Hello,

We make small flying toys for children of eight and over, and mould and assemble them in our own halls. We now want a palm-sized quadcopter with roller wheels. It should fly and flip in a living room, roll over the floor, climb a wall and run along a ceiling. We plan 100,000 a year.

On any flat surface only the wheels may touch, however the body is pitched. After a landing on its wheels, the toy must bring its rotors upright by itself. It has to fit our 130 mm cube carton and weigh no more than 30 g. The supply is rechargeable, 3.7 V nominal. At that voltage we need full lift of at least 1.2 times the weight, and at least 3 minutes of hovering on a charge. It is used indoors, dry, at 10 to 35 °C.

It must work with our 2.4 GHz handset and our USB charging lead, which gives 5 V through a two-pin plug at 1.25 mm pitch. The child must be able to tell front from rear in the air. Falls of 1 m onto a wooden floor are everyday use. Propellers will break, so parents must be able to change them without opening the body, and see which one goes where.

EN 71-1 and EN IEC 62115 apply. We look especially at blocked rotors and at charging a battery that is too hot or too cold.

The aircraft may cost us 7 euros to make, without handset and lead. Our assembly line has soldering irons, hand presses, glue dispensers and screwdrivers, but no plastic welding.

Please send us a design we can tool.

Kind regards,
Product manager, flying toys

# The design

## What wall and ceiling ask for

At a lift of 1.2 times the weight, the thrust can lean arccos(1/1.2) = 34° and still carry the toy. The sideways part, 0.66 of the weight, presses the wheels on the wall. So the body must be free to pitch while it rolls, and nothing on it may reach past the wheels at any pitch.

The toy comes to about 27 g. I check lift and fall at 28 g, which leaves 1 g for stronger spokes. The hardest load is the 1 m fall: 0.028 kg × 9.81 × 1 m = 0.275 J.

## Two wheels larger than the aircraft

| Choice | Option | Result |
|---|---|---|
| Rolling gear | Small wheels under and over the body | A pitched body touches the wall with its ends; loses |
| | Full rolling cage | Eight 1.5 mm PP bars, 107 long, add 1.4 g and turn through the rotors' wash; loses |
| | **Two large free wheels on a cross axle** | Body pitches freely between them |
| Rotors | 30 mm | Hovering takes 3.9 V; loses |
| | **40 mm** | Fits, with just enough lift |
| | 50 mm, same gaps | 131 mm wide; loses |
| Motors | Brushless | Six switches per rotor; loses on cost |
| | **Brushed, coreless** | One switch per rotor |
| Axle, 1.5 × 109 | Steel | 1.5 g; loses |
| | **Carbon fibre** | 0.3 g |

The motors stand on a 47 mm square, which leaves 7 mm between neighbouring rotor circles. A blade tip reaches 23.5 + 20 = 43.5 mm fore or aft and 7.7 mm above the axle, so 44.2 mm from it. A 100 mm wheel leaves 5.8 mm to a flat surface at every pitch. The rotor circles end 8.5 mm inside the rims.

The wheels shield the blades only at the sides, and fingers could meet the tips from front and rear. So the upper shell carries a bow in front and one behind, 0.8 mm thick and 2.8 mm high, 1.5 mm outside the rotor circles. Eight struts from the motor collars hold them and pass under the blades. The bows reach 46.6 mm from the axle, which leaves 3.4 mm to a flat surface. Bows and struts weigh 0.8 g.

The motors' centres lie 5.6 mm below the axle and the cell's 11.1 mm. Together they give 7.2 × 5.6 + 4.4 × 11.1 = 89 g·mm. The guard above the axle takes off 5, which leaves 0.8 N·mm of righting torque with the body on its side. Friction on the rod is about 0.24 N × 0.3 × 0.75 mm = 0.05 N·mm, so the body swings upright unless it lands within about 4° of exactly upside down, where friction can hold it.

From there the board tips it with the front rotors. Its motion sensor tells up from down, and the rotors run once for 0.2 s at 9,000 rpm. At 1 gf each they give 2 × 0.01 N × 23.5 mm = 0.47 N·mm, nine times the friction. The board allows this only in the first second after a landing, so that the rotors don't start in a hand that picks the toy up later.

## Lift from one small cell

I estimate 10 gf per propeller at 28,000 rpm on 0.45 mN·m, still to be tested.

- **Hover:** at 28 g, with 9% lost in downwash on the arms and the guard's struts, each rotor lifts 7.7 gf. That takes 24,600 rpm and 0.35 mN·m.
- **Full throttle:** at 27,000 rpm the four lift 4 × 10 × (27/28)² = 37 gf, or 34 gf after downwash. That is 1.2 times 28 g, with next to nothing spare.
- **Voltage:** the motor turns 14,000 rpm/V and has 2 ohm. At 27,000 rpm it needs 1.9 V plus 0.61 A × 2 ohm = 1.2 V. Cell and wiring lose about 0.4 V, and the remaining 0.2 V covers friction.
- **Torque:** 0.42 mN·m at full throttle, against 0.5 rated.
- **30 mm rotors:** they would hover at 24,600 × (40/30)² = 43,700 rpm, which takes 3.1 V plus 0.8 V.

Hovering draws 4 × 0.51 = 2.0 A before friction. With 80% of 160 mAh used, that gives about 3.8 minutes.

Four stalled motors draw at most 4 × 1.85 = 7.4 A, which the cell's 9 A protection lets pass. The board therefore measures motor current itself and cuts all four motors after 0.3 s. A thermistor on the cell stops a hot or cold charge.

## Axle and wheels

The rod is fixed, squeezed between saddles on the lower shell and slots in the upper one: 1.42 mm of height for a 1.5 mm rod. The wheels turn dry on it in 1.7 mm bores. Glued spacers and pressed caps leave each wheel 0.4 mm of end float. The spacers also stop against the canopy, so a knock on one cap cannot push the rod through and pinch a wheel.

Each newton at a rim bends the rod by 38.6 N·mm at its saddle. Over a section modulus of 0.33 mm³ that is 117 MPa, so carbon at about 1,500 MPa carries some 13 N per wheel. To keep a 1 m fall below that, wheels and rod together must give by more than 2 × 0.275 J / (2 × 13 N) = 21 mm, as 13 N is the breaking load and falls recur. This is why the wheels are slender PP. An upright body has 32 mm below its pods, but one that lands on edge has only 3.4 mm at the guard and 5.8 mm at the blades, and both may then hit the floor. Keeping them clear would take wheels of 2 × (46.6 + 21) = 135 mm, too large for the carton. So the bows and struts must be made strong enough for such a fall, and their extra mass saved elsewhere; I have yet to size them.

## Two shells around motors, board and cell

The shells part 2.3 mm below the axle and have 0.9 mm walls. Below hang a tray for the board, a belly for the cell and four motor pods. Ribs 5.92 mm apart grip each 6 mm can, and ribs in the collar above centre its top and cap it.

Without welding, four screws clamp the shells, with the board between posts and bosses. The screws sit 18 mm from the middle and the motors 33.2 mm, so a snap loop closes each arm's far end. The loop rides over a 0.35 mm catch on legs 3.6 mm long: 1.5 × 0.96 × 0.35 / 3.6² = 4% strain. ABS yields at roughly 2 to 3%, so the loop may stay bent. Before tooling, the legs must grow to about 5 mm, which halves the strain, or the catch must shrink; then the snap is to be tested.

## Pieces at 100,000 a year

| Piece | Material | Process and its demand on shape |
|---|---|---|
| Lower shell | ABS | Injection moulded; four slides for the light windows |
| Upper shell | ABS | Injection moulded with the blade guard; openings shut off at a slant and struts run down to the seam, so no slides |
| Propellers, two hands | PP, white and red | Injection moulded; blades 0.9 thick, thinning to edges and tips |
| Wheel | PP | Injection moulded; one shape for both sides, parted at mid-rim |
| Hub cap | Acetal | Injection moulded |
| Spacer | ABS | Extruded tube, sawn |
| Cell pad | Foam, adhesive on both faces | Die cut |
| Flight board | FR4 | Etched, populated, reflowed |

Bought: carbon rod, 6 × 15 mm motors, cell, switch, charging socket and 1.4 × 8 screws.

## Wires, assembly and spares

Each motor's two leads run up a duct in the pod and along the arm. Slits of 0.45 mm pinch them clear of the screw boss. No wire crosses a moving joint.

1. Press the motors into the lower shell.
2. Solder the cell to the board, stick it underneath and drop both in.
3. Solder the motor leads and lay in the rod.
4. Snap on the upper shell and drive the screws from below.
5. Press on the propellers.
6. Glue on the spacers, placed by a gauge, then fit wheels and caps.

A propeller pulls off its 0.8 mm shaft from outside. Dots mark the anticlockwise propellers and their collars. White ones go in front, red ones behind.

## Check against the request

| Target | Verdict |
|---|---|
| Fly, flip, roll, climb, ceiling | To be tested; lift of 1.2 presses the wheels on a ceiling with 0.2 of the weight, and climbing needs a lean under 34° |
| 130 mm cube | Met: 111 × 100 × 100; about 114 wide with wheel wobble |
| 30 g | Not shown yet: the 27 g estimate plus 1 g allowed for new spokes leaves 2 g; to be weighed with the stronger guard |
| Only wheels touch | Met at every pitch with both wheels down: 3.4 mm spare at the guard; on its side, a hub cap touches too |
| Rights itself | To be tested; exactly upside down, the rotor pulse has 0.47 N·mm against 0.05 of friction; lying flat on one wheel it stays there |
| Lift 1.2 × weight at 3.7 V | To be tested with the guard on; estimate 1.2 at 28 g, with next to nothing spare |
| 3 minutes' hover | To be tested, also with the guard on; estimate about 3.8 |
| Indoors, 10 to 35 °C | To be tested; no seals fitted |
| Handset | To be tested; 2.4 GHz radio on the board |
| Charging lead | 5 V charger and two pins at 1.25 mm provided; plug fit and polarity to be tested |
| Front from rear | To be tested; propeller colours, blue front and red rear lights |
| 1 m falls | Not met until the spokes are deeper and bowed, then to be tested; guard and blades may hit the floor when it lands on edge, so bows and struts must be strengthened |
| Propeller change | Access and marking met; pull-off force to be tested |
| EN 71-1, EN IEC 62115 | To be tested with the guard on; top and underside stay open; tests must include the blocked-rotor cut-out and the charger's hot and cold limits |
| 7 euros | Not costed, so parts, moulds and labour must be priced before release; brushed motors, direct drive, one wheel mould and a slide-free upper shell serve it |
| Assembly line | Met: no welding |

The main weak spot is the wheel, which gives way sideways at an estimated 1 N. That saves mass, but stopping a 1 m fall at 1 N takes 0.275 J / 1 N = 275 mm. Before the wheel is tooled, its spokes must be made deeper along the axle and bowed in the wheel's plane, so that wheels and rod together give more than the 21 mm. How deep and how far bowed has still to be worked out and tried. The model does not show this change yet: it still has the weak spokes.

The wheels guard the blade tips at the sides and the bows in front and behind; top and underside stay open. Bars over the top and underside would cost lift, so tests to EN 71-1 must show whether the blades may stay open to fingers there. No toy may be sold before that.


design.py (build123d, millimetres) builds the pieces and their assembly, and ends with product, the parts list, where each made piece names the folder of its shop programs. Its other words: bodies: what moves as one, the first standing still; joins: how the copies of a body hold; joints: a tree, each at 0 in the pose drawn; holds_by: the pair that keeps a setting, or hand, or load; stops: copies that meet at the end of a range; rolls: how it runs on the floor; cables: drawn only; order: each copy with the way it comes from, and how far; show: about six seconds of the product at work; along: threaded on before the wire is fixed; yearly: how many are made in a year; spec: the ratings, loads, sizes and flows of such a product; drives: what moves each axis; balances: it walks, flies, swims or balances. Part 1 of 2:

FILE: design.py
"""Mini quadcopter between two roller wheels.

The shells, the board and all that they hold are drawn about the middle of the axle: x along it, -y forward, z up.
"""
import functools
import math

from build123d import *


# Layout
WHEEL_D = 100
TRACK = 107
MOTOR_PITCH = 47
ARM = MOTOR_PITCH / math.sqrt(2)  # from the middle to a motor
NOSE_UP = 7  # the body's pitch on the axle
LEFT_WHEEL_ANGLE = 4
ROTOR_ANGLES = {"front left": 46, "front right": -39, "rear right": 21, "rear left": -12}
CORNERS = {"front left": 315, "front right": 225, "rear right": 135, "rear left": 45}  # bearing of each arm
CLOCKWISE, ANTICLOCKWISE = ("front left", "rear right"), ("front right", "rear left")

# Both shells
WALL = 0.9
DRAFT, DEEP_DRAFT = 1, 0.6
SHUT_OFF = 3  # where the halves of a mould shut on each other; the pods' slots and the notches behind the loops taper by it
INSIDE_R = 0.25
SEAM = -2.3
SCREW_AT = 18  # from the middle, along each arm
SCREW_D, SCREW_LENGTH, SCREW_HEAD_D, SCREW_HEAD_H = 1.4, 8, 2.7, 1.16
SCREW_PILOT, SCREW_CLEAR = 1.1, 1.6
PORT_W = 5  # openings for the switch's knob and the charging socket at the rear
PIP_D, PIP_H = 0.9, 0.25  # a dot on the anticlockwise propellers and on the collars that take them

# Canopy: guide rows of its contours (height, waist, reach of an arm, radius of its tip, flare of its sides)
CANOPY = ((SEAM, 15, 31, 3.7, 0), (-0.6, 14, 32, 3.6, 0), (2, 10.4, 34, 1.6, 0), (3, 8.2, 19, 1.2, 12), (4.1, 5.3, 7, 2, 16), (4.3, 2.6, 2.2, 1.6, 10))
CANOPY_ROOM = ((-2.6, 14, 30.9, 2.8, 0), (-0.9, 13.1, 32.2, 2.7, 0), (0.9, 9.7, 33.2, 1.1, 0), (2.3, 8, 18.5, 0.8, 12), (3.2, 4.9, 7, 1.8, 16), (3.4, 2.5, 2.1, 1.5, 10))
CANOPY_CONTOURS = 16
VENT_D = 0.7
VENT_ROWS = ((-12, 6, 1.9), (-10.2, 6, 1.6), (-8.4, 5, 1.5), (-6.7, 3, 1.4))  # y, count, pitch
GILL_LENGTH, GILL_W, GILL_COUNT = 2.4, 0.7, 3
GILL_FIRST, GILL_STEP = (12.1, 4.8), (0.8, 1.7)
COLLAR_TOP, COLLAR_STEP = 4.3, 2.1
COLLAR_R, COLLAR_STEP_R, COLLAR_TOP_R = 4.8, 4.55, 4.35
CHEEK_W, CHEEK_OUT, CHEEK_TOP, CHEEK_R = 3.8, 5, 0.9, 1.2  # a tab on each side of a collar
COLLAR_HOLE = 4.3  # the propeller's hub runs in it
KEEPER_BORE, KEEPER_GAP, KEEPER_END = 6.1, 0.2, 0.3
BOSS_D, PILOT_END = 3, 2.3
AXLE_PAD, AXLE_PAD_W = 15.2, 3.6  # the face that a spacer bears on
HOOD_START, HOOD_END, HOOD_ROOF = 10.4, 14.8, 0

# Snap at each pod: a loop on the upper shell, a lug on the lower one
LOOP_W, LOOP_LEG, LOOP_THICK = 4.7, 0.95, 0.9
LOOP_IN, LOOP_TOP, LOOP_ROOT, LOOP_BAR, LOOP_END = 4.9, 0.1, -0.8, -4.4, -5.3
LUG_W, LUG_BARB, LUG_LAND = 2.4, 0.35, 0.7
LUG_PLAY = 0.2

# Blade-tip guard on the upper shell: a bow in front and one behind, on struts from the collars
BOW_R, BOW_THICK, BOW_BOTTOM, BOW_TOP = 21.5, 0.8, 6, 8.8  # the inner radius is about each motor
STRUT_W = 1

# Lower shell
TRAY_FLAT, TRAY_FLAT_HALF, TRAY_EAR = 14.2, 5.5, (13.6, 17.6)
TRAY_BOTTOM, TRAY_EDGE = -7.4, 0.5
TRAY_REAR, TRAY_REAR_HALF = 14.9, 7.2  # the rear wall stands further out, behind the switch
WINDOWS = ((8.4, 1.7, 1.3), (11.3, 1.9, 0.9))  # from the middle, width, height
WINDOW_Z = -5.6
BELLY_W, BELLY_CORNER, BELLY_HALF, BELLY_BOTTOM, BELLY_R, BELLY_EDGE = 19.4, 13.3, 14, -15.9, 1.4, 0.7
ARCH_R, ARCH_RISE = 13, 1
CHANNEL_W, CHANNEL_BOTTOM = 4.6, -4.9
RING_R, RING_END = 4.85, -5.5
POD_R, POD_WAIST_R, POD_WAIST, FOOT_R, FOOT = 4.35, 4.25, -14.6, 2.3, -17.7
SLOT_W, SLOT_TOP, SLOT_IN = 1.9, -12.4, 2.6
DUCT_W, DUCT_OUT, DUCT_KNEE, DUCT_TOE, DUCT_BEND = 3.2, 5.7, -14.3, (-3, -16.1), 2.4
GUARD_D, GUARD_H = 4.8, 0.8  # ring round each screw head
POST_D = 3.4
PEG_AT, PEG_D, PEG_POST_D = (10.1, 3), 1, 2
RIB = 0.7
MOTOR_GRIP, GRIP_LENGTH, LEDGE_R = 5.92, 2.8, 2.2
COMB_AT, COMB_THICK, COMB_W, COMB_H = 21.6, 0.8, 6.3, 0.7
SLIT_AT, SLIT_W, SLIT_DRAFT = 2.2, 0.45, 3  # each slit pinches one motor lead
LIP_AT, LIP_LENGTH, LIP_OUT, LIP_H = 26.5, 2.5, 2.7, 0.7
SADDLE_IN, SADDLE_OUT, SADDLE_W, SADDLE_TOP = 13.5, 14.9, 1.4, -0.45

# Axle and wheels
ROD_D, ROD_LENGTH = 1.5, 109
ROD_SQUEEZE = 0.08
SPACER_D, SPACER_LENGTH = 3.4, 27.3
SPACER_BORE, SPACER_PLAY = 1.6, 0.3  # glued on the rod, the spacers are its shoulders against the canopy
HUB_BORE = 1.7
RIM_W, RIM_THICK = 3, 1
SPOKES, SPOKE_W, SPOKE_FACE, SPOKE_DEPTH = 5, 1, 0.7, 1.4
SPOKE_ROOT_ANGLE, FORK_R, FORK_ANGLE, SPOKE_END_ANGLE = 31, 34.5, 3.6, 7.8
HUB_D, HUB_EDGE, HUB_FACE, HUB_SKIRT, HUB_WALL = 20, 0.9, 1.5, -1.3, 0.8
SLEEVE_END, GUSSET_END, GUSSET_W = -10.5, -4.6, 1
CAP_D, CAP_FACE, CAP_CROWN, CAP_GAP, CAP_BEAD_W, CAP_BUTTON_D = 11, 1.7, 0.25, 0.3, 1.1, 4
CAP_BOSS_D, CAP_BOSS_END, CAP_BORE, CAP_GRIP, END_FLOAT = 2.9, -1.5, 1.6, 1.4, 0.2
HUB_POCKET = 3.2  # too narrow for the spacer, so that a reversed wheel leaves no rod for its cap

# Propeller, from the underside of its hub: stations of a blade (radius, chord in plan, height of leading and trailing edge, thickness)
PROP_Z, PROP_HUB_D, PROP_HUB_H = 3.4, 3.5, 7.3
PROP_BAND = (2.6, 5.4)  # the hub is straight where the blades leave it
BLADE = ((1, 2.4, 4.9, 3.3, 0.9), (3, 4.1, 5, 2.8, 0.9), (6, 5.9, 5.1, 2.5, 0.9), (10, 7, 5, 2.5, 0.9), (14, 6.8, 4.8, 2.9, 0.9), (17, 5.7, 4.6, 3.4, 0.85), (19, 3.8, 4.45, 3.8, 0.7), (20, 1.6, 4.3, 4.1, 0.35))
TRAILING_EDGE = 0.22
AEROFOIL = ((0.015, 0.5), (0.08, 0.88), (0.3, 1), (0.6, 0.95), (0.85, 0.75))  # share of the chord from the nose, share of the thickness
BLADE_CAMBER = 0.04  # of the chord
PROP_BORE, PROP_GRIP = 0.95, 0.72  # the bore, and the circle between its three flats

# Coreless motor 0615, from the top of its can
MOTOR_D, MOTOR_LENGTH, MOTOR_TOP = 6, 15, 1.9
MOTOR_BOTTOM = MOTOR_TOP - MOTOR_LENGTH
SHAFT_D, SHAFT_OUT = 0.8, 5
PROP_BORE_DEPTH = MOTOR_TOP + SHAFT_OUT - PROP_Z  # the propeller seats on the shaft's end, 0.8 clear of the motor's bearing
CAN_WALL, BRUSH_CAP_H, MAGNET_D, MAGNET_END, AIR_GAP = 0.25, 1, 4.2, -11.4, 0.15

# Board, cell, switch and socket
BOARD_Z, BOARD_THICK = -4.4, 0.8
BOARD_TOP = BOARD_Z + BOARD_THICK
BOARD_FLAT, BOARD_EAR, BOARD_CORNER_R, PEG_HOLE = 12.9, (13.1, 16.1), 0.8, 1.2
TONGUE_W, TONGUE_ROOT, TONGUE_END = 10, 12.7, 15  # carries switch and socket out through the rear wall
MOTOR_PAD = (13, 2)  # along an arm and to each side
CELL_PLUS, CELL_MINUS, CELL_HOLE = (2.2, -9.55), (-4.8, -9.55), 1
THERMISTOR_PAD, THERMISTOR_HOLE = (7.4, 0.55), 0.5
ANTENNA_PAD = (10, -0.8)
CELL_W, CELL_LENGTH, CELL_H, CELL_EDGE = 16.5, 24.5, 7.7, 1.2  # pouch cell 751622 at its greatest sizes, with its protection circuit
TAPED_LENGTH, TAPED_Z, TAPED_H = 5, 1.3, 4.8  # the thinner end that holds the protection circuit
CELL_Z = BELLY_BOTTOM + WALL
TAPED_TOP = CELL_Z + TAPED_Z + TAPED_H
CELL_TOP = CELL_Z + CELL_H  # 2.9 under the board and 1.5 under the switch, for 0.8 of swelling
PAD_W, PAD_LENGTH, PAD_THICK, PAD_CORNER, PAD_Y = 14, 16, 4, 1, 2  # adhesive on both faces, squeezed 28% between cell and board
SWITCH_Y, SWITCH_SIZE, SWITCH_THROW = 12.2, (6.7, 2.6, 1.4), 1.5  # MSK-12C02
SWITCH_FACE, SWITCH_PEG, SWITCH_PEG_HOLE, KNOB_SIZE = 1.6, (1.5, 0.33), 0.9, (1.3, 2, 0.8)
SOCKET_SIZE, SOCKET_MOUTH, SOCKET_PITCH = (4.25, 4.2, 3.4), 2.6, 1.25  # PicoBlade 53261-0271
SOCKET_Y = TONGUE_END - SOCKET_MOUTH  # its mouth stands just proud of the hood, so that fingers hold the plug
LEAD_D, CELL_LEAD_D, ANTENNA_D = 0.5, 1, 0.6

STANDING = (Align.CENTER, Align.CENTER, Align.MIN)
HANGING = (Align.CENTER, Align.CENTER, Align.MAX)


def polar(radius, angle):
    return Vector(radius, 0).rotate(Axis.Z, angle)


def on_arms(radius):
    """Four places on the diagonals, each with its x pointing outward."""
    return PolarLocations(radius, 4, start_angle=45)


def section(profile):
    """A face in the xz plane through corners (x, z) or (x, z, fillet)."""
    with BuildSketch(Plane.XZ) as sketch:
        with BuildLine():
            Polyline(*[corner[:2] for corner in profile], close=True)
        make_face()
        for x, z, radius in (corner for corner in profile if len(corner) > 2):
            fillet(sketch.vertices().sort_by_distance((x, z, 0))[0], radius)
    return sketch.sketch


def turned(*profile):
    """A solid of revolution about z."""
    with BuildPart() as part:
        revolve(section(profile), axis=Axis.Z)
    return part.part


def web(width, *profile):
    """A flat rib of that width about the xz plane."""
    with BuildPart() as part:
        extrude(section(profile), amount=width / 2, both=True)
    return part.part


def hanging_rib(width, *profile):
    """A rib about the xz plane that has that width at its top and thins downward by its draft."""
    (left, *_, right), (bottom, *_, top) = (sorted(column) for column in zip(*profile))
    with BuildPart() as part:
        with BuildSketch(Plane.XY.offset(top + 0.1)), Locations(((left + right) / 2, 0)):
            Rectangle(right - left + 1, width)
        extrude(amount=bottom - top - 0.2, taper=DEEP_DRAFT)
        add(web(2 * width, *profile), mode=Mode.INTERSECT)
    return part.part


def star(waist, reach, tip, flare):
    """A contour of the body: four round arm tips joined by hollow curves."""
    side = (Vector(reach, 0) + polar(tip, 90 - flare)).rotate(Axis.Z, 45)
    drop = (side.Y - waist) * 4 / 3
    guide = side - Vector(drop / math.tan(math.radians(45 - flare)), drop)
    hollow = [side, guide, Vector(-guide.X, guide.Y), Vector(-side.X, side.Y)]
    nose = [Vector(side.Y, side.X), polar(reach + tip, 45), side]
    with BuildSketch() as contour:
        with BuildLine():
            for turn in range(0, 360, 90):
                ThreePointArc(*[p.rotate(Axis.Z, turn) for p in nose])
                Bezier(*[p.rotate(Axis.Z, turn) for p in hollow])
        make_face()
    return contour.sketch


@functools.cache
def canopy(rows):
    """The domed cross, lofted through contours that follow the guide rows as a Bezier curve does."""
    last, contours = len(rows) - 1, []
    for step in range(CANOPY_CONTOURS):
        t = step / (CANOPY_CONTOURS - 1)
        z, *sizes = (sum(math.comb(last, k) * t**k * (1 - t) ** (last - k) * v for k, v in enumerate(column)) for column in zip(*rows))
        contours.append(Plane.XY.offset(z) * star(*sizes))
    with BuildPart() as part:
        loft(contours)
    return part.part


def collar(inset=0):
    """The stepped cup over a motor; with an inset, the room in it."""
    top, foot, step = COLLAR_TOP - inset, SEAM - inset, COLLAR_STEP - inset
    return turned((0, foot), (COLLAR_R - inset, foot), (COLLAR_STEP_R - inset, step), (COLLAR_TOP_R - inset, step + 0.15), (COLLAR_TOP_R - inset - 0.05, top, 0.3), (0, top))


def loop_back(z):
    """The point at z on the drafted inner face of a snap loop."""
    return LOOP_IN + (LOOP_BAR - z) * math.tan(math.radians(DRAFT)), z


def snap_loop():
    """Two legs that run down a collar's outside, and the bar between them."""
    out = LOOP_IN + LOOP_THICK
    leg = web(LOOP_LEG, (COLLAR_R - WALL, SEAM), loop_back(SEAM), loop_back(LOOP_END), (out, LOOP_END), (out, LOOP_TOP - 0.6), (out - 0.5, LOOP_TOP), (COLLAR_R - WALL, LOOP_TOP))
    with BuildPart() as part:
        with GridLocations(0, LOOP_W - LOOP_LEG, 1, 2):
            add(leg)
        add(web(LOOP_W, loop_back(LOOP_BAR), loop_back(LOOP_END), (out, LOOP_END), (out, LOOP_BAR)))
    return part.part


def loop_reliefs():
    """A notch in the collar behind each leg, so that the leg bends over its whole length."""
    inside = COLLAR_R - 2 * WALL - 0.2
    with BuildPart() as notch:
        with BuildSketch(Plane.XY.offset(LOOP_ROOT)):
            Rectangle(4 * LOOP_IN, LOOP_LEG)
        extrude(amount=SEAM - LOOP_ROOT, taper=-SHUT_OFF)
        add(web(2 * LOOP_LEG, (inside, SEAM), loop_back(SEAM), (*loop_back(LOOP_ROOT), INSIDE_R), (inside, LOOP_ROOT)), mode=Mode.INTERSECT)
    with BuildPart() as part:
        with GridLocations(0, LOOP_W - LOOP_LEG, 1, 2):
            add(notch.part)
    return part.part


def cheeks():
    """The round-shouldered tabs on both sides of a collar."""
    half = [(CHEEK_OUT, SEAM), (CHEEK_OUT - 0.05, CHEEK_TOP - 0.6), (COLLAR_R - WALL / 2, CHEEK_TOP + 0.1)]
    with BuildPart() as part:
        add(web(2 * CHEEK_OUT, (CHEEK_W / 2, SEAM), (CHEEK_W / 2 - 0.05, CHEEK_TOP, CHEEK_R), (0.05 - CHEEK_W / 2, CHEEK_TOP, CHEEK_R), (-CHEEK_W / 2, SEAM)))
        add(web(2 * CHEEK_W, *half, *[(-x, z) for x, z in reversed(half)]).rotate(Axis.Z, 90), mode=Mode.INTERSECT)
    return part.part


def keepers():
    """Four ribs in a collar that centre the top of the motor's can and stop it from lifting, each with a lead-in."""
    wall, bore, hole, shoulder, roof = COLLAR_TOP_R - WALL / 2, KEEPER_BORE / 2, COLLAR_HOLE / 2 + 0.1, MOTOR_TOP + KEEPER_GAP, COLLAR_TOP - WALL / 2
    rib = hanging_rib(RIB + 0.1, (wall, KEEPER_END), (bore + 0.4, KEEPER_END), (bore + 0.02, KEEPER_END + 0.7), (bore, shoulder), (hole + 0.05, shoulder), (hole, roof), (wall, roof))
    with BuildPart() as part:
        with PolarLocations(0, 4, start_angle=45):
            add(rib)
    return part.part


def pip():
    """The raised dot that tells the hands apart; it stands on z = 0 and reaches a little under it."""
    return turned((0, -PIP_H), (PIP_D / 2 + 0.05, -PIP_H), (PIP_D / 2 - 0.05, PIP_H, 0.15), (0, PIP_H))


def arch(width, foot, crown, start, end, draft=DRAFT):
    """A bar along x with upright sides and a round top."""
    with BuildPart() as part:
        with BuildSketch(Plane.YZ.offset(start)):
            with BuildLine():
                side, spring = width / 2, crown - width / 2
                splay = side + (spring - foot) * math.tan(math.radians(draft))
                Polyline((-side, spring), (-splay, foot), (splay, foot), (side, spring))
                ThreePointArc((side, spring), (0, crown), (-side, spring))
            make_face()
        extrude(amount=end - start, dir=(1, 0, 0))
    return part.part


def tip_guard():
    """The bows round the blade tips, open toward the wheels, and the struts that carry them under the rotors."""
    inner, height, end = MOTOR_PITCH + 2 * BOW_R, BOW_TOP - BOW_BOTTOM, BOW_R + BOW_THICK / 2
    strut = hanging_rib(STRUT_W, (COLLAR_R - 0.7, SEAM), (COLLAR_R - 0.7, 1.7), (BOW_R - 1.2, BOW_BOTTOM + 0.2), (end, BOW_TOP - 1), (end, BOW_BOTTOM - 0.4), (COLLAR_R + 0.2, -0.1), (COLLAR_R + 0.1, SEAM))
    with BuildPart() as part:
        with BuildSketch(Plane.XY.offset(BOW_BOTTOM)):
            RectangleRounded(inner + 2 * BOW_THICK, inner + 2 * BOW_THICK, BOW_R + BOW_THICK)
        extrude(amount=height, taper=DRAFT)
        with BuildSketch(Plane.XY.offset(BOW_TOP + 0.1)):
            RectangleRounded(inner, inner, BOW_R)
        extrude(amount=-height - 0.2, taper=DRAFT, mode=Mode.SUBTRACT)
        Box(2 * inner, MOTOR_PITCH - 2 * STRUT_W, 3 * BOW_TOP, mode=Mode.SUBTRACT)
        with on_arms(ARM), PolarLocations(0, 2, start_angle=-45, angular_range=180):
            add(strut)
    return part.part


def rod_slot():
    return arch(ROD_D, SEAM - 1, (ROD_D - ROD_SQUEEZE) / 2, -AXLE_PAD - 1, AXLE_PAD + 1)


def hood(inset=0):
    """The roof over the charging socket; with an inset, the room under it."""
    with BuildPart() as part:
        with BuildSketch(Plane.XY.offset(SEAM - inset)):
            with Locations((0, HOOD_START)):
                Rectangle(PORT_W + 2 * (WALL - inset), HOOD_END - HOOD_START + inset, align=(Align.CENTER, Align.MIN))
        extrude(amount=HOOD_ROOF + WALL - SEAM, taper=DRAFT)
        if not inset:
            fillet(part.edges().filter_by(lambda e: abs(e.center().X) > 1).group_by(Axis.Z)[-1], 0.8)
    return part.part


@functools.cache
def make_upper_shell():
    roof = CANOPY_ROOM[-1][0]
    boss = turned((0, BOARD_TOP), (BOSS_D / 2 - 0.1, BOARD_TOP), (BOSS_D / 2, roof), (0, roof))
    pilot = turned((0, BOARD_TOP), (SCREW_D / 2 + 0.05, BOARD_TOP), (SCREW_PILOT / 2, BOARD_TOP + 0.3), (SCREW_PILOT / 2 - 0.05, PILOT_END), (0, PILOT_END))
    gills = [Vector(GILL_FIRST) + Vector(GILL_STEP) * k for k in range(GILL_COUNT)]
    with BuildPart() as room:
        add(canopy(CANOPY_ROOM))
        with on_arms(ARM):
            add(collar(WALL))
            add(keepers(), mode=Mode.SUBTRACT)
        add(hood(WALL))
        with on_arms(SCREW_AT):
            add(boss, mode=Mode.SUBTRACT)
    with BuildPart() as shell:
        add(canopy(CANOPY))
        with on_arms(ARM):
            add(collar())
            add(snap_loop())
            add(loop_reliefs(), mode=Mode.SUBTRACT)
            add(cheeks())
        add(arch(AXLE_PAD_W, SEAM, AXLE_PAD_W / 2, -AXLE_PAD, AXLE_PAD))
        add(hood())
        add(tip_guard())
        add(room.part, mode=Mode.SUBTRACT)
        add(rod_slot(), mode=Mode.SUBTRACT)
        # screw bosses, which reach down to the board
        with on_arms(SCREW_AT):
            add(boss.split(Plane.XY.offset(SEAM), Keep.BOTTOM))
            add(pilot, mode=Mode.SUBTRACT)
        with Locations(*[polar(ARM - (COLLAR_HOLE / 2 + COLLAR_TOP_R) / 2, CORNERS[corner]) + (0, 0, COLLAR_TOP) for corner in ANTICLOCKWISE]):
            add(pip())
        # holes for the hubs, the field of vents in front, and the gills beside the axle
        with BuildSketch(Plane.XY.offset(COLLAR_TOP + 1)):
            with on_arms(ARM):
                Circle(COLLAR_HOLE / 2)
            for y, count, pitch in VENT_ROWS:
                with Locations((0, y)), GridLocations(pitch, 0, count, 1):
                    Circle(VENT_D / 2)
            with Locations(*[(sx * g.X, sy * g.Y) for g in gills for sx in (1, -1) for sy in (1, -1)]):
                SlotOverall(GILL_LENGTH, GILL_W)
        extrude(amount=SEAM - COLLAR_TOP - 2, mode=Mode.SUBTRACT)
    return shell.part


def cross(flat, ear, *rear):
    """Corners of the faceted cross that the tray and the board share; rear gives one half of the rear side."""
    side = [Vector(ear[1], ear[0]), Vector(ear), Vector(TRAY_FLAT_HALF, flat), Vector(-TRAY_FLAT_HALF, flat)]
    back = [*side[:2], *[Vector(x, y) for x, y in rear], *[Vector(-x, y) for x, y in reversed(rear)]]
    return back + [p.rotate(Axis.Z, turn) for turn in (90, 180, 270) for p in side]


def board_corners():
    return cross(BOARD_FLAT, BOARD_EAR, (TONGUE_W / 2, TONGUE_ROOT), (TONGUE_W / 2, TONGUE_END))


def pod(inset=0):
    """The cup that a motor stands in; with an inset, the room in it."""
    ring, foot = RING_END + inset, FOOT + inset
    heel, waist = Vector(FOOT_R - inset / 3, foot), Vector(POD_WAIST_R - inset, POD_WAIST)
    with BuildPart() as part:
        with BuildSketch(Plane.XZ):
            with BuildLine():
                Polyline(heel, (0, foot), (0, SEAM), (RING_R - inset, SEAM), (RING_R - inset - 0.05, ring + 0.15), (POD_R - inset, ring), waist)
                TangentArc(waist, heel, tangent=(-0.02, -1))
            make_face()
        revolve(axis=Axis.Z)
    return part.part


def duct(inset=0):
    """The wire way of one arm, about its motor: a channel along the arm that bends down the inner side of the pod."""
    floor, out, bend = CHANNEL_BOTTOM + inset, inset - DUCT_OUT, DUCT_BEND + inset
    with BuildPart() as part:
        with BuildSketch(Plane.XY.offset(SEAM)):
            Rectangle(ARM - SCREW_AT, CHANNEL_W - 2 * inset, align=(Align.MAX, Align.CENTER))
        extrude(amount=floor - SEAM, taper=DRAFT)
        with BuildPart() as drop:
            with BuildSketch(Plane.XY.offset(SEAM)):
                Rectangle(2 * ARM, DUCT_W - 2 * inset + 0.2)
            extrude(amount=FOOT - SEAM, taper=DEEP_DRAFT)
            with BuildSketch(Plane.XZ):
                with BuildLine():
                    knee, toe = (out + 0.3, DUCT_KNEE + inset / 2), (DUCT_TOE[0] + inset, DUCT_TOE[1] + inset * 2 / 3)
                    Polyline((out, floor - bend), knee, toe, (0, toe[1] + 1), (0, SEAM), (out - bend, SEAM), (out - bend, floor))
                    RadiusArc((out - bend, floor), (out, floor - bend), bend + 0.1)
                make_face()
            extrude(amount=DUCT_W, both=True, mode=Mode.INTERSECT)
    return part.part


@functools.cache
def hull(inset=0):
    """Tray, belly, arms and pods as one solid; with an inset, the room in them."""
    with BuildPart() as tray:
        with BuildSketch(Plane.XY.offset(SEAM)):
            Polygon(*cross(TRAY_FLAT, TRAY_EAR, (TRAY_REAR_HALF, TRAY_REAR)), align=None)
            if inset:
                offset(amount=-inset, kind=Kind.INTERSECTION)
        extrude(amount=TRAY_BOTTOM + inset - SEAM, taper=DRAFT)
        fillet(tray.edges().group_by(Axis.Z)[0], INSIDE_R if inset else TRAY_EDGE)
    with BuildPart() as belly:
        side, corner, half = BELLY_W / 2 - inset, BELLY_CORNER - inset, BELLY_HALF - inset
        with BuildSketch(Plane.XY.offset(SEAM)) as plan:
            with BuildLine():
                for way in (1, -1):
                    ThreePointArc((way * side, way * corner), (0, way * half), (-way * side, way * corner))
                    Line((way * side, -corner), (way * side, corner))
            make_face()
            fillet(plan.vertices(), BELLY_R - inset)
        extrude(amount=BELLY_BOTTOM + inset - SEAM, taper=DEEP_DRAFT)
        fillet(belly.edges().group_by(Axis.Z)[0], INSIDE_R if inset else BELLY_EDGE)
        # the arch in the front edge
        with Locations((0, -BELLY_HALF, BELLY_BOTTOM + ARCH_RISE - ARCH_R)):
            Sphere(ARCH_R + inset, rotation=(0, 90, 0), mode=Mode.SUBTRACT)
    with BuildPart() as part:
        add(tray.part)
        add(belly.part)
        with on_arms(ARM):
            add(pod(inset))
            add(duct(inset))
    return part.part


def pod_slots():
    """Three slots in a pod's foot: outward and to both sides."""
    slot = arch(SLOT_W, FOOT - 1, SLOT_TOP, FOOT_R, RING_R, SHUT_OFF).split(Plane((SLOT_IN, 0, FOOT), z_dir=Vector(1, 0, 0).rotate(Axis.Y, SHUT_OFF)))
    with BuildPart() as part:
        with PolarLocations(0, 3, start_angle=-90, angular_range=270):
            add(slot)
    return part.part


def motor_ribs():
    """Four ribs that grip a motor's can, each with a lead-in above and a ledge below."""
    wall, grip = POD_WAIST_R - WALL + 0.4, MOTOR_GRIP / 2
    rib = turned((wall, RING_END + 0.7), (grip + 0.05, RING_END - 0.5), (grip, MOTOR_BOTTOM + GRIP_LENGTH), (grip, MOTOR_BOTTOM), (LEDGE_R, MOTOR_BOTTOM), (LEDGE_R - 0.1, FOOT + WALL / 2), (FOOT_R + 0.1, FOOT + WALL / 2), (wall - 0.3, POD_WAIST - 1.3), (wall, POD_WAIST))
    with BuildPart() as part:
        with BuildSketch(Plane.XY.offset(FOOT)):
            for turn in (45, -45):
                Rectangle(2 * RING_R, RIB + 0.2, rotation=turn)
        extrude(amount=SEAM - FOOT, taper=DEEP_DRAFT)
        add(rib, mode=Mode.INTERSECT)
    return part.part


def comb():
    """A wall across the mouth of an arm's channel. Its two slits hold the motor's leads apart, wider than the screw boss."""
    with BuildPart() as part:
        with BuildSketch(Plane.XY.offset(SEAM)):
            Rectangle(COMB_THICK, COMB_W)
        extrude(amount=COMB_H, taper=SLIT_DRAFT)
        with BuildSketch(Plane.XY.offset(SEAM)), GridLocations(0, 2 * SLIT_AT, 1, 2):
            Rectangle(2 * COMB_THICK, SLIT_W)
        extrude(amount=COMB_H, taper=-SLIT_DRAFT, mode=Mode.SUBTRACT)
        with BuildSketch(Plane.XY.offset(SEAM)):
            Rectangle(COMB_THICK, CHANNEL_W - WALL)
        extrude(amount=CHANNEL_BOTTOM + WALL / 2 - SEAM)
    return part.part


def lug():
    tip, under = LOOP_IN + LUG_BARB, LOOP_BAR + LUG_PLAY
    return web(LUG_W, (POD_R, under), (tip, under), (tip, under + LUG_LAND), (POD_R + 0.2, SEAM - 0.1), (POD_R, SEAM - 0.1))


def port():
    """The stepped notch in the tray's rear wall: the board's tongue lies on its sill, and the switch's knob passes under it."""
    with BuildPart() as part:
        for sill, width in ((BOARD_Z, TONGUE_W + 0.4), (BOARD_Z - SWITCH_SIZE[2], PORT_W - 1)):
            with BuildSketch(Plane.XY.offset(sill)):
                with Locations((0, TRAY_REAR)):
                    Rectangle(width, 3)
            extrude(amount=5, taper=-DRAFT)
    return part.part


@functools.cache
def make_lower_shell():
    floor = TRAY_BOTTOM + WALL
    post = turned((0, floor), (POST_D / 2, floor), (POST_D / 2 - 0.05, BOARD_Z), (0, BOARD_Z))
    guard = turned((SCREW_HEAD_D / 2 + 0.15, TRAY_BOTTOM), (SCREW_HEAD_D / 2 + 0.2, TRAY_BOTTOM - GUARD_H), (GUARD_D / 2 - 0.05, TRAY_BOTTOM - GUARD_H, 0.3), (GUARD_D / 2, TRAY_BOTTOM))
    peg = turned((0, floor), (PEG_POST_D / 2, floor), (PEG_POST_D / 2 - 0.05, BOARD_Z), (PEG_D / 2, BOARD_Z), (PEG_D / 2, BOARD_TOP), (PEG_D / 2 - 0.2, BOARD_TOP + 0.4), (0, BOARD_TOP + 0.4))
    with BuildPart() as saddle:
        with Locations(((SADDLE_IN + SADDLE_OUT) / 2, 0, SEAM)):
            Box(SADDLE_OUT - SADDLE_IN, SADDLE_W, SADDLE_TOP - SEAM, align=STANDING)
        with Locations((0, 0, ROD_SQUEEZE / 2)):
            Cylinder(ROD_D / 2, ROD_LENGTH, rotation=(0, 90, 0), mode=Mode.SUBTRACT)
    with BuildPart() as shell:
        # flange along the seam
        with BuildSketch(Plane.XY.offset(SEAM)):
            add(star(*CANOPY[0][1:]))
        extrude(amount=-WALL)
        add(hull())
        with on_arms(ARM):
            add(lug())
        add(hull(WALL), mode=Mode.SUBTRACT)
        # windows in the tray's slanted faces
        for turn in range(0, 360, 90):
            with BuildSketch(Plane(origin=polar(TRAY_FLAT - WALL / 2, turn) + (0, 0, WINDOW_Z), x_dir=polar(1, turn + 90), z_dir=polar(1, turn))):
                for at, width, height in WINDOWS:
                    with GridLocations(2 * at, 0, 2, 1):
                        RectangleRounded(width, height, INSIDE_R)
            extrude(amount=TRAY_EAR[1] - TRAY_FLAT + WALL / 2, mode=Mode.SUBTRACT)
        with on_arms(ARM):
            add(motor_ribs())
            add(pod_slots(), mode=Mode.SUBTRACT)
        # screw posts and pegs for the board, combs for the leads, saddles for the rod
        with on_arms(SCREW_AT):
            add(post)
            add(guard)
            with Locations((0, 0, BOARD_Z)):
                Cylinder(SCREW_CLEAR / 2, BOARD_Z - TRAY_BOTTOM, align=HANGING, mode=Mode.SUBTRACT)
        with Locations((0, PEG_AT[1])), GridLocations(2 * PEG_AT[0], 0, 2, 1):
            add(peg)
        with on_arms(COMB_AT):
            add(comb())
        with PolarLocations(0, 2):
            add(saddle.part)
        # lips that locate the upper shell's arms
        with BuildSketch(Plane.XY.offset(SEAM)):
            with on_arms(LIP_AT), GridLocations(0, 2 * LIP_OUT - WALL, 1, 2):
                Rectangle(LIP_LENGTH, WALL)
        extrude(amount=LIP_H, taper=10)
        add(port(), mode=Mode.SUBTRACT)
    return shell.part


def spoke():
    """Two ribs that run from the hub to a cross bar and part again toward the rim; they are widest at the parting."""
    path = [polar(HUB_D / 2 - HUB_WALL / 2, SPOKE_ROOT_ANGLE), polar(FORK_R, FORK_ANGLE), polar(WHEEL_D / 2 - RIM_THICK / 2, SPOKE_END_ANGLE)]
    with BuildPart() as part:
        for z, width in ((-SPOKE_DEPTH / 2, SPOKE_FACE), (0, SPOKE_W), (SPOKE_DEPTH / 2, SPOKE_FACE)):
            outer, inner = ([p + (0, side * width / 2) for p in path] for side in (1, -1))
            bar = [inner[1] + (inner[k] - inner[1]).normalized() * (width / 2) for k in (0, 2)]
            half = [bar[0], inner[0], *outer, inner[2], bar[1]]
            with BuildSketch(Plane.XY.offset(z)):
                with BuildLine():
                    Polyline(*half, *[(p.X, -p.Y) for p in reversed(half)], close=True)
                make_face()
        loft(ruled=True)
    return part.part


@functools.cache
def make_wheel():
    """About its axle, z outward from the middle of the rim."""
    r, hub, edge = WHEEL_D / 2, HUB_D / 2, RIM_W / 2
    recess, seat = CAP_D / 2 + CAP_GAP, CAP_FACE - HUB_WALL - 0.2
    pocket, thrust = HUB_POCKET / 2, CAP_BOSS_END - END_FLOAT
    back, boss_end, bore, sleeve = seat - HUB_WALL, thrust - HUB_WALL, HUB_BORE / 2, SPACER_D / 2
    gusset = hanging_rib(GUSSET_W, (sleeve - 0.3, boss_end + 0.4), (sleeve - 0.3, GUSSET_END), (sleeve + 0.3, GUSSET_END), (hub - HUB_WALL / 2, HUB_SKIRT + 0.3), (hub - HUB_WALL / 2, HUB_EDGE - 0.4),
                         (recess + 0.5, HUB_FACE - 0.6), (recess + 0.5, back + 0.3), (pocket + 0.4, back + 0.3), (pocket + 0.4, boss_end + 0.4))
    with BuildPart() as wheel:
        add(turned((r, 0), (r - 0.08, edge, 0.25), (r - RIM_THICK + 0.12, edge, 0.25), (r - RIM_THICK, 0), (r - RIM_THICK + 0.12, -edge, 0.25), (r - 0.08, -edge, 0.25)))
        add(turned((bore, thrust), (pocket, thrust), (pocket + 0.03, seat), (recess, seat, INSIDE_R), (recess + 0.05, HUB_FACE), (recess + 1.4, HUB_FACE), (hub - 0.05, HUB_EDGE, 0.3), (hub, 0),
                   (hub - 0.05, HUB_SKIRT), (hub - HUB_WALL + 0.05, HUB_SKIRT), (hub - HUB_WALL, HUB_EDGE - HUB_WALL, INSIDE_R), (recess + HUB_WALL, HUB_FACE - HUB_WALL, INSIDE_R), (recess + HUB_WALL - 0.05, HUB_SKIRT + 0.4),
                   (recess + 0.05, HUB_SKIRT + 0.4), (recess, back, INSIDE_R), (pocket + HUB_WALL + 0.05, back, INSIDE_R), (pocket + HUB_WALL, boss_end, 0.3), (sleeve + 0.08, boss_end, INSIDE_R), (sleeve, SLEEVE_END),
                   (bore + 0.25, SLEEVE_END), (bore + 0.08, SLEEVE_END + 0.3)))
        with PolarLocations(0, SPOKES):
            add(spoke())
        # gussets inside the hub, between the spokes
        with PolarLocations(0, SPOKES, start_angle=180 / SPOKES):
            add(gusset)
    return wheel.part


def make_hub_cap():
    """The hub's centre disc with its bead and button, pressed on the end of the rod; z as on the wheel."""
    r, boss, bore, under, stop = CAP_D / 2, CAP_BOSS_D / 2, CAP_BORE / 2, CAP_FACE - HUB_WALL, (ROD_LENGTH - TRACK) / 2
    top, bead, button = CAP_FACE + CAP_CROWN, r - CAP_BEAD_W, CAP_BUTTON_D / 2
    with BuildPart() as cap:
        add(turned((0, CAP_BOSS_END), (boss - 0.03, CAP_BOSS_END), (boss, under, 0.1), (r, under), (r - 0.05, top, 0.3), (bead, top, 0.3), (bead - 0.4, CAP_FACE, 0.3),
                   (button + 0.6, CAP_FACE, 0.5), (button, top, 0.5), (0, top)))
        # four flats in the bore crush onto the rod
        with BuildSketch(Plane.XY.offset(stop)):
            Circle(bore)
            Rectangle(CAP_GRIP, CAP_GRIP, mode=Mode.INTERSECT)
        extrude(amount=CAP_BOSS_END - stop, mode=Mode.SUBTRACT)
        with Locations((0, 0, CAP_BOSS_END)):
            Cone(bore + 0.1, bore - 0.2, 0.4, align=STANDING, mode=Mode.SUBTRACT)
    return cap.part


def make_spacer():
    with BuildPart() as tube:
        with BuildSketch():
            Circle(SPACER_D / 2)
            Circle(SPACER_BORE / 2, mode=Mode.SUBTRACT)
        extrude(amount=SPACER_LENGTH)
    return tube.part


def make_axle_rod():
    with BuildPart() as rod:
        Cylinder(ROD_D / 2, ROD_LENGTH)
        chamfer(rod.edges().filter_by(GeomType.CIRCLE), 0.2)
    return rod.part


def mean_line(share, chord, lead, trail, hand):
    """The point (y, z) of a blade's cambered mean line at that share of the chord from the nose."""
    return Vector(hand * chord * (0.5 - share), lead + (trail - lead) * share + 4 * BLADE_CAMBER * chord * share * (1 - share))


@functools.cache
def blade(hand):
    """One blade along x, with a round nose and a thin trailing edge; hand 1 turns anticlockwise seen from above, -1 is its mirror image."""
    with BuildPart() as part:
        for radius, *sizes, thick in BLADE:
            stations = [*[(share, thick * full) for share, full in AEROFOIL], (1, TRAILING_EDGE)]
            back, face = ([mean_line(share, *sizes, hand) + (0, way * t / 2) for share, t in stations] for way in (1, -1))
            steps = [math.sqrt(share) for share, _ in stations]
            with BuildSketch(Plane.YZ.offset(radius)):
                with BuildLine():
                    add(Edge.make_spline([*back[::-1], mean_line(0, *sizes, hand), *face], parameters=[*[-u for u in steps[::-1]], 0, *steps]))
                    Line(face[-1], back[-1])
                make_face()
        loft()
    return part.part


@functools.cache
def propeller(hand):
    """Two blades on a domed hub."""
    r, bore = PROP_HUB_D / 2, PROP_BORE / 2
    with BuildPart() as prop:
        with BuildSketch(Plane.YZ):
            with BuildLine():
                crown = (0.4, PROP_HUB_H)
                Polyline(crown, (0, PROP_HUB_H), (0, 0), (r - 0.05, 0), (r, PROP_BAND[0]), (r, PROP_BAND[1]))
                TangentArc((r, PROP_BAND[1]), crown, tangent=(0, 1))
            make_face()
        revolve(axis=Axis.Z)
        with PolarLocations(0, 2):
            add(blade(hand))
        if hand == 1:
            radius, *sizes, thick = BLADE[2]
            y, z, _ = mean_line(0.3, *sizes, hand)
            with PolarLocations(0, 2), Locations((radius, y, z + thick / 2)):
                add(pip())
        # three flats in the bore crush onto the shaft, and give way into the corners between them
        with BuildSketch():
            Circle(bore)
            RegularPolygon(PROP_GRIP / 2, 3, major_radius=False, mode=Mode.INTERSECT)
        extrude(amount=PROP_BORE_DEPTH, mode=Mode.SUBTRACT)
        Cone(bore + 0.15, bore - 0.15, 0.4, align=STANDING, mode=Mode.SUBTRACT)
    return prop.part


def make_propeller_ccw():
    return propeller(1)


def make_propeller_cw():
    return propeller(-1)


def make_motor_can():
    """Steel can with its fixed magnet and the two sleeve bearings in it."""
    r, bore, inside, cap = MOTOR_D / 2, SHAFT_D / 2 + 0.02, MOTOR_D / 2 - CAN_WALL, BRUSH_CAP_H - MOTOR_LENGTH
    return turned((bore, 0.7), (1.1, 0.7), (1.1, 0), (r, 0, 0.3), (r, cap), (inside, cap), (inside, -0.4), (1.1, -0.4), (1.1, -1.5), (MAGNET_D / 2, -1.5), (MAGNET_D / 2, MAGNET_END), (bore, MAGNET_END))


def make_brush_cap():
    r, inside, cap = MOTOR_D / 2, MOTOR_D / 2 - CAN_WALL, BRUSH_CAP_H - MOTOR_LENGTH
    return turned((0, -MOTOR_LENGTH), (r - 0.2, -MOTOR_LENGTH), (r, 0.2 - MOTOR_LENGTH), (r, cap), (inside, cap), (inside, cap + 1.4), (2, cap + 1.4), (2, cap), (0, cap))


def make_motor_rotor():
    """Shaft, commutator and the self-supporting copper cup."""
    shaft, inner, outer = SHAFT_D / 2, MAGNET_D / 2 + AIR_GAP, MOTOR_D / 2 - CAN_WALL - AIR_GAP
    disc, end = MAGNET_END - 0.1, BRUSH_CAP_H - MOTOR_LENGTH + 0.05
    return turned((0, SHAFT_OUT), (shaft - 0.1, SHAFT_OUT), (shaft, SHAFT_OUT - 0.1), (shaft, disc), (inner, disc), (inner, -1.5), (outer, -1.5), (outer, disc - 0.6), (0.7, disc - 0.6), (0.7, end), (0, end))


def make_flight_board():
    with BuildPart() as board:
        with BuildSketch() as outline:
            Polygon(*board_corners(), align=None)
            fillet(outline.vertices(), BOARD_CORNER_R)
            with on_arms(SCREW_AT):
                Circle(SCREW_CLEAR / 2, mode=Mode.SUBTRACT)
            for (x, y), hole in ((PEG_AT, PEG_HOLE), ((SWITCH_PEG[0], SWITCH_Y + SWITCH_PEG[1]), SWITCH_PEG_HOLE)):
                with Locations((x, y), (-x, y)):
                    Circle(hole / 2, mode=Mode.SUBTRACT)
            with Locations(CELL_PLUS, CELL_MINUS):
                Circle(CELL_HOLE / 2, mode=Mode.SUBTRACT)
            with Locations(THERMISTOR_PAD):
                Circle(THERMISTOR_HOLE / 2, mode=Mode.SUBTRACT)
        extrude(amount=BOARD_THICK)
    return board.part


def make_switch_body():
    """It hangs under z = 0, its knob toward +y."""
    length, width, height = SWITCH_SIZE
    with BuildPart() as body:
        with Locations((0, SWITCH_FACE - width / 2)):
            Box(length, width, height, align=HANGING)
        with Locations((0, SWITCH_FACE - width / 2, -height / 2)):
            Box(3 + SWITCH_THROW, 1.5, KNOB_SIZE[2] + 0.1, mode=Mode.SUBTRACT)
        with Locations((0, SWITCH_FACE, -height / 2)):
            Box(KNOB_SIZE[0] + SWITCH_THROW + 0.1, width, KNOB_SIZE[2] + 0.1, mode=Mode.SUBTRACT)
        with Locations((0, SWITCH_PEG[1])), GridLocations(2 * SWITCH_PEG[0], 0, 2, 1):
            Cylinder(0.38, 0.5, align=STANDING)
    return body.part


def make_switch_knob():
    _, width, height = SWITCH_SIZE
    with BuildPart() as knob:
        with Locations((0, SWITCH_FACE - width / 2, -height / 2)):
            Box(3, 1.4, KNOB_SIZE[2])
            Box(KNOB_SIZE[0], width / 2 + KNOB_SIZE[1], KNOB_SIZE[2], align=(Align.CENTER, Align.MIN, Align.CENTER))
    return knob.part


def make_charge_socket():
    """It stands on z = 0, its mouth toward +y."""
    width, depth, height = SOCKET_SIZE
    with BuildPart() as socket:
        with Locations((0, SOCKET_MOUTH - depth / 2)):
            Box(width, depth, height, align=STANDING)
            Box(width + 3.2, 2.4, 1.2, align=STANDING)
        with Locations((0, SOCKET_MOUTH, height / 2)):
            Box(width - 0.9, 6, height - 1, mode=Mode.SUBTRACT)
        with Locations((0, SOCKET_MOUTH - 2, height / 2)), GridLocations(SOCKET_PITCH, 0, 2, 1):
            Box(0.3, 2.4, 0.5)
        with Locations((0, SOCKET_MOUTH - depth - 0.5)), GridLocations(SOCKET_PITCH, 0, 2, 1):
            Box(0.3, 1.2, 0.3, align=STANDING)
    return socket.part


def make_cell():
    """It lies on z = 0, its taped end toward -y."""
    with BuildPart() as cell:
        with Locations((0, TAPED_LENGTH / 2)):
            Box(CELL_W, CELL_LENGTH - TAPED_LENGTH, CELL_H, align=STANDING)
        fillet(cell.edges(), CELL_EDGE)
        with BuildSketch(Plane.XY.offset(TAPED_Z)):
            with Locations((0, TAPED_LENGTH - CELL_LENGTH / 2)):
                RectangleRounded(CELL_W - 1, 2 * TAPED_LENGTH, CELL_EDGE)
        extrude(amount=TAPED_H)
    return cell.part


def make_cell_pad():
    with BuildPart() as pad:
        with BuildSketch():
            RectangleRounded(PAD_W, PAD_LENGTH, PAD_CORNER)
        extrude(amount=PAD_THICK)
    return pad.part


def make_screw():
    r, head = SCREW_D / 2, SCREW_HEAD_D / 2
    with BuildPart() as screw:
        add(turned((0, -SCREW_LENGTH), (0.15, -SCREW_LENGTH), (r, 0.8 * SCREW_D - SCREW_LENGTH), (r, 0), (head, 0), (head, SCREW_HEAD_H, 0.5), (0, SCREW_HEAD_H)))
        with PolarLocations(0, 2, angular_range=180):
            add(web(0.35, (-0.8, SCREW_HEAD_H), (-0.2, 0.3), (0.2, 0.3), (0.8, SCREW_HEAD_H)), mode=Mode.SUBTRACT)
    return screw.part


# Places
AXLE = Location((0, 0, WHEEL_D / 2))
BODY = AXLE * Rot(-NOSE_UP, 0, 0)
LEFT, RIGHT = AXLE * Rot(LEFT_WHEEL_ANGLE, 0, 0) * Rot(0, 90, 0), AXLE * Rot(0, -90, 0) * Rot(0, 0, 180)  # z outward along the axle


def on_motor(corner, z, angle=0):
    return BODY * Pos(polar(ARM, CORNERS[corner]) + (0, 0, z)) * Rot(0, 0, angle)


def point(*p):
    """A point of the body, as it stands."""
    return list((BODY * Pos(*p)).position)


def way(*v):
    """A direction of the body, as it stands."""
    return list(Vector(*v).rotate(Axis.X, -NOSE_UP).normalized())


def lead(d, colour, route, turn=0):
    """A wire through (place, direction) pairs of the body, turned about z."""
    return {"d": d, "finish": f"{colour} plastic", "through": [["frame", point(Vector(p).rotate(Axis.Z, turn)), way(Vector(v).rotate(Axis.Z, turn))] for p, v in route]}


def motor_lead(corner, plus, colour):
    """From the brush cap through the pod's foot, up the duct, along the arm and through its slit in the comb, then straight past the screw boss to its pad."""
    side = (1 if CORNERS[corner] % 180 == 45 else -1) * (1 if plus else -1)
    w, bend, level = side * 0.3, 1.6, SEAM + LEAD_D / 2 + 0.05
    start = ARM - 0.5
    return lead(LEAD_D, colour, [
        ((start, w, MOTOR_BOTTOM), (0, 0, -1)),
        ((start - bend, w, MOTOR_BOTTOM - bend), (-1, 0, 0)),
        ((start - 2 * bend, w, MOTOR_BOTTOM), (0, 0, 1)),
        ((ARM - 4, w, -7), (0, 0, 1)),
        ((ARM - 7.5, side * 0.6, level), (-1, side * 0.2, 0.1)),
        ((COMB_AT + COMB_THICK / 2, side * SLIT_AT, level), (-1, 0, 0)),
        ((SCREW_AT, side * SLIT_AT, level - 0.4), (-1, 0, -0.2)),
        ((MOTOR_PAD[0], side * MOTOR_PAD[1], BOARD_TOP + LEAD_D / 2), (-1, 0, -0.15))], CORNERS[corner])


def cell_lead(hole, y, colour):
    """From the far corner of the cell's taped end across it and up into its hole; drawn out straight, it lets the cell hang clear for soldering."""
    side, z = math.copysign(1, hole[0]), TAPED_TOP + CELL_LEAD_D / 2
    return lead(CELL_LEAD_D, colour, [
        ((-side * (CELL_W / 2 - 1.5), y, z), (side, 0, 0)),
        ((hole[0] - side * (BOARD_Z - z), y, z), (side, 0, 0)),
        ((*hole, BOARD_Z), (0, 0, 1))])


def thermistor_lead():
    """From the cell's taped end up over its edge, along the side of the foam pad, and into its hole beside the charger."""
    (x, y), z = THERMISTOR_PAD, CELL_TOP + 1
    return lead(LEAD_D, "yellow", [((x - 0.5, 1.5 - CELL_LENGTH / 2, TAPED_TOP), (0, 0, 1)), ((x, 4.5 - CELL_LENGTH / 2, z), (0, 1, 0)), ((x, y - BOARD_Z + z, z), (0, 1, 0)), ((x, y, BOARD_Z), (0, 0, 1))])

if __name__ == "__main__":
    can, brush_cap, rotor, screw = make_motor_can(), make_brush_cap(), make_motor_rotor(), make_screw()
    wheel, cap, spacer = make_wheel(), make_hub_cap(), make_spacer()
    assembly = Compound(children=[
        BODY * make_lower_shell(),  # Lower shell-1
        BODY * make_upper_shell(),  # Upper shell-1
        *[on_motor(c, MOTOR_TOP) * can for c in CLOCKWISE],  # Motor can CW
        *[on_motor(c, MOTOR_TOP) * brush_cap for c in CLOCKWISE],  # Brush cap CW
        *[on_motor(c, MOTOR_TOP) * rotor for c in CLOCKWISE],  # Motor rotor CW
        *[on_motor(c, MOTOR_TOP) * can for c in ANTICLOCKWISE],  # Motor can CCW
        *[on_motor(c, MOTOR_TOP) * brush_cap for c in ANTICLOCKWISE],  # Brush cap CCW
        *[on_motor(c, MOTOR_TOP) * rotor for c in ANTICLOCKWISE],  # Motor rotor CCW
        on_motor("front left", PROP_Z, ROTOR_ANGLES["front left"]) * make_propeller_cw(),  # White propeller CW-1
        on_motor("front right", PROP_Z, ROTOR_ANGLES["front right"]) * make_propeller_ccw(),  # White propeller CCW-1
        on_motor("rear right", PROP_Z, ROTOR_ANGLES["rear right"]) * make_propeller_cw(),  # Red propeller CW-1
        on_motor("rear left", PROP_Z, ROTOR_ANGLES["rear left"]) * make_propeller_ccw(),  # Red propeller CCW-1
        BODY * Pos(0, 0, BOARD_Z) * make_flight_board(),  # Flight board-1
        BODY * Pos(0, SWITCH_Y, BOARD_Z) * make_switch_body(),  # Power switch-1
        BODY * Pos(-SWITCH_THROW / 2, SWITCH_Y, BOARD_Z) * make_switch_knob(),  # Switch knob-1
        BODY * Pos(0, SOCKET_Y, BOARD_TOP) * make_charge_socket(),  # Charge socket-1
        BODY * Pos(0, 0, CELL_Z) * make_cell(),  # Cell-1
        BODY * Pos(0, PAD_Y, CELL_TOP) * make_cell_pad(),  # Cell pad-1
        *[BODY * Pos(polar(SCREW_AT, a) + (0, 0, TRAY_BOTTOM)) * Rot(180, 0, 0) * screw for a in CORNERS.values()],  # Screw
        LEFT * make_axle_rod(),  # Axle rod-1
        *[side * Pos(0, 0, AXLE_PAD + SPACER_PLAY) * spacer for side in (LEFT, RIGHT)],  # Spacer
        *[side * Pos(0, 0, TRACK / 2) * wheel for side in (LEFT, RIGHT)],  # Wheel
        *[side * Pos(0, 0, TRACK / 2) * cap for side in (LEFT, RIGHT)],  # Hub cap
    ])

# Each rotor: its hand, the number of its motor and its propeller
ROTORS = {"front left": ("CW", 1, "White propeller CW-1"), "front right": ("CCW", 1, "White propeller CCW-1"),
          "rear right": ("CW", 2, "Red propeller CW-1"), "rear left": ("CCW", 2, "Red propeller CCW-1")}
LEAD_COLOURS = {"CW": ("red", "blue"), "CCW": ("white", "black")}
MOTOR = "coreless DC motor 0615, 3.7 V 0.8 A, 14000 rpm/V, 2 ohm, shaft 0.8 x 5 mm, {}"
SWITCH = "slide switch MSK-12C02, SPDT 0.3 A, 2 mm knob"
SCREWS = [f"Screw-{n}" for n in range(1, 5)]
UP, DOWN = way(0, 0, 1), way(0, 0, -1)


def spin(turns):
    return {f"{corner} rotor": turns * 360 * (1 if hand == "CCW" else -1) for corner, (hand, _, _) in ROTORS.items()}


product = {
    "name": "Mini quadcopter with roller wheels",
    "yearly": 100000,
    "pieces": {
        "Lower shell": {"folder": "lower_shell", "material": "ABS", "finish": "white plastic"},
        "Upper shell": {"folder": "upper_shell", "material": "ABS", "finish": "white plastic"},
        "White propeller CW": {"folder": "propeller_cw", "material": "PP", "finish": "white plastic"},
        "White propeller CCW": {"folder": "propeller_ccw", "material": "PP", "finish": "white plastic"},
        "Red propeller CW": {"folder": "propeller_cw", "material": "PP", "finish": "#e8382c plastic"},
        "Red propeller CCW": {"folder": "propeller_ccw", "material": "PP", "finish": "#e8382c plastic"},
        "Wheel": {"folder": "wheel", "material": "PP", "finish": "white plastic"},
        "Hub cap": {"folder": "hub_cap", "material": "acetal (POM)", "finish": "white plastic"},
        "Spacer": {"folder": "spacer", "material": "ABS", "finish": "black plastic"},
        "Cell pad": {"folder": "cell_pad", "material": "foam", "finish": "black foam"},
        "Flight board": {"folder": "flight_board", "material": "FR4", "finish": "green plastic"},
        "Axle rod": {"bought": "pultruded carbon fibre rod 1.5 x 109", "material": "carbon fibre", "finish": "black plastic", "grams": 0.3},
        **{f"{part} {hand}": {"bought": MOTOR.format(hand), "material": material, "finish": finish, "grams": grams} for hand in LEAD_COLOURS
           for part, material, finish, grams in (("Motor can", "steel", "nickel", 1.4), ("Brush cap", "PA6", "#d8cfa0 plastic", 0.1), ("Motor rotor", "steel", "copper", 0.3))},
        "Cell": {"bought": "lithium polymer pouch cell 751622, 3.7 V 160 mAh 30C (60C burst), with 9 A protection circuit, 10k thermistor and three leads", "finish": "aluminium", "grams": 4.4},
        "Power switch": {"bought": SWITCH, "finish": "nickel", "grams": 0.08},
        "Switch knob": {"bought": SWITCH, "finish": "black plastic", "grams": 0.01},
        "Charge socket": {"bought": "socket PicoBlade 53261-0271, 2 pins at 1.25 mm, 1 A", "finish": "#efe8d4 plastic", "grams": 0.1},
        "Screw": {"bought": f"TAPPING {SCREW_D}x{SCREW_LENGTH}"},
    },
    "bodies": {
        "frame": ["Lower shell-1"],
        **{f"{corner} rotor": [f"Motor rotor {hand}-{n}", prop] for corner, (hand, n, prop) in ROTORS.items()},
        "left wheel": ["Wheel-1"],
        "right wheel": ["Wheel-2"],
        "knob": ["Switch knob-1"],
    },
    "joins": [
        ["Upper shell-1", "Lower shell-1", "snap"],
        ["Hub cap-1", "Axle rod-1", "press"],
        ["Hub cap-2", "Axle rod-1", "press"],
        ["Power switch-1", "Flight board-1", "solder"],
        ["Charge socket-1", "Flight board-1", "solder"],
        ["Cell pad-1", "Cell-1", "glue"],
        ["Cell pad-1", "Flight board-1", "glue"],
        ["Spacer-1", "Axle rod-1", "glue"],
        ["Spacer-2", "Axle rod-1", "glue"],
        *[[f"Motor can {hand}-{n}", "Lower shell-1", "press"] for hand, n, _ in ROTORS.values()],
        *[[prop, f"Motor rotor {hand}-{n}", "press"] for hand, n, prop in ROTORS.values()],
    ],
    "joints": [
        *[{"name": f"{corner} rotor", "type": "hinge", "on": "frame", "moves": f"{corner} rotor", "at": list(on_motor(corner, MOTOR_TOP).position), "axis": UP} for corner in ROTORS],
        {"name": "left wheel", "type": "hinge", "on": "frame", "moves": "left wheel", "at": [TRACK / 2, 0, WHEEL_D / 2], "axis": [1, 0, 0]},
        {"name": "right wheel", "type": "hinge", "on": "frame", "moves": "right wheel", "at": [-TRACK / 2, 0, WHEEL_D / 2], "axis": [1, 0, 0]},
        {"name": "power", "type": "slide", "on": "frame", "moves": "knob", "at": point(0, SWITCH_Y, BOARD_Z - SWITCH_SIZE[2] / 2), "axis": [1, 0, 0], "range": [0, SWITCH_THROW],
         "holds_by": ["Switch knob-1", "Power switch-1"]},
    ],
    "stops": [{"joint": "power", "at": end, "between": ["Switch knob-1", "Power switch-1"]} for end in (0, SWITCH_THROW)],
    # Direct drive. At 28,000 rpm a propeller lifts 10 gf on 0.45 mN m. Hovering it turns 24,600 rpm on 0.35 mN m, and a charge lasts 3.8 minutes.
    "drives": [{"joint": f"{corner} rotor", "by": [f"Motor can {hand}-{n}", f"Motor rotor {hand}-{n}"], "rated": 0.0005, "peak": 0.0012, "speed": 168000} for corner, (hand, n, _) in ROTORS.items()],
    "balances": True,
    # The wheels run free: the body pitches on the axle and the slanted thrust rolls it along
    "rolls": {"along": [0, -1, 0], "wheels": [["left wheel", "Wheel-1"], ["right wheel", "Wheel-2"]]},
    # VBAT: the cell, 3.7 V, 4.8 A lasting and 9.6 A for 10 s, cut off at 9 A by its own protection circuit; red and black leads (26 AWG) to BT1 of the flight board.
    # VSW: VBAT through the main MOSFET Q5 (35 A). It carries 3.1 A at full throttle and 6.4 A as the rotors start on a full cell; four stalled motors take 7.4 A at 3.7 V.
    # +3V0: regulator U4, 3.0 V, 40 mA, from VSW; it feeds controller U1, motion sensor U2 (gyro and accelerometer), radio U3 and the red rear LEDs. The blue front LEDs take 4 mA each from VSW.
    # Motors: 0.8 A each from VSW, 1.85 A stalled, switched low side by Q1 to Q4 (5.7 A) with a freewheel diode; two leads each to pads J4 to J11.
    # Blocked rotor: U1 reads the motors' current at the shunt R16, and stops all four when it stays above what the throttle calls for over 0.3 s.
    # Upside down: in the first second after a landing, U1 may run the front rotors once, for 0.2 s at 9,000 rpm, to tip the body.
    # Stop: the power switch carries only the gate current of Q5; with it off, motors and controller are parted from the cell.
    # +5V: from a USB lead at the charge socket J3, 0.15 A, through charger U5 into the cell; the cell's thermistor, by the yellow lead to J13, stops a hot or cold charge.
    # Beside the socket, D9 is red while the cell charges and D10 green when it is full; with both dark there is no contact or a fault.
    # Radio: a quarter-wave wire on pad J12, folded under the canopy. There are no brakes, encoders or fans.
    "cables": [
        *[motor_lead(corner, plus, colour) for corner, (hand, _, _) in ROTORS.items() for plus, colour in zip((True, False), LEAD_COLOURS[hand])],
        cell_lead(CELL_PLUS, CELL_PLUS[1] - 1.2, "red"),
        cell_lead(CELL_MINUS, CELL_MINUS[1] + 1.2, "black"),
        thermistor_lead(),
        lead(ANTENNA_D, "white", [((*ANTENNA_PAD, BOARD_TOP + ANTENNA_D / 2), (0, -1, 0.6)), ((6, -7, -1), (-1, -0.4, 0)), ((0, -8, -0.6), (-1, 0, 0)), ((-6, -7, -1), (-1, 0.4, 0)),
                                  ((-9.6, -2, -1.7), (0, 1, 0)), ((-9.4, 1.5, -1.7), (0, 1, 0))]),
    ],
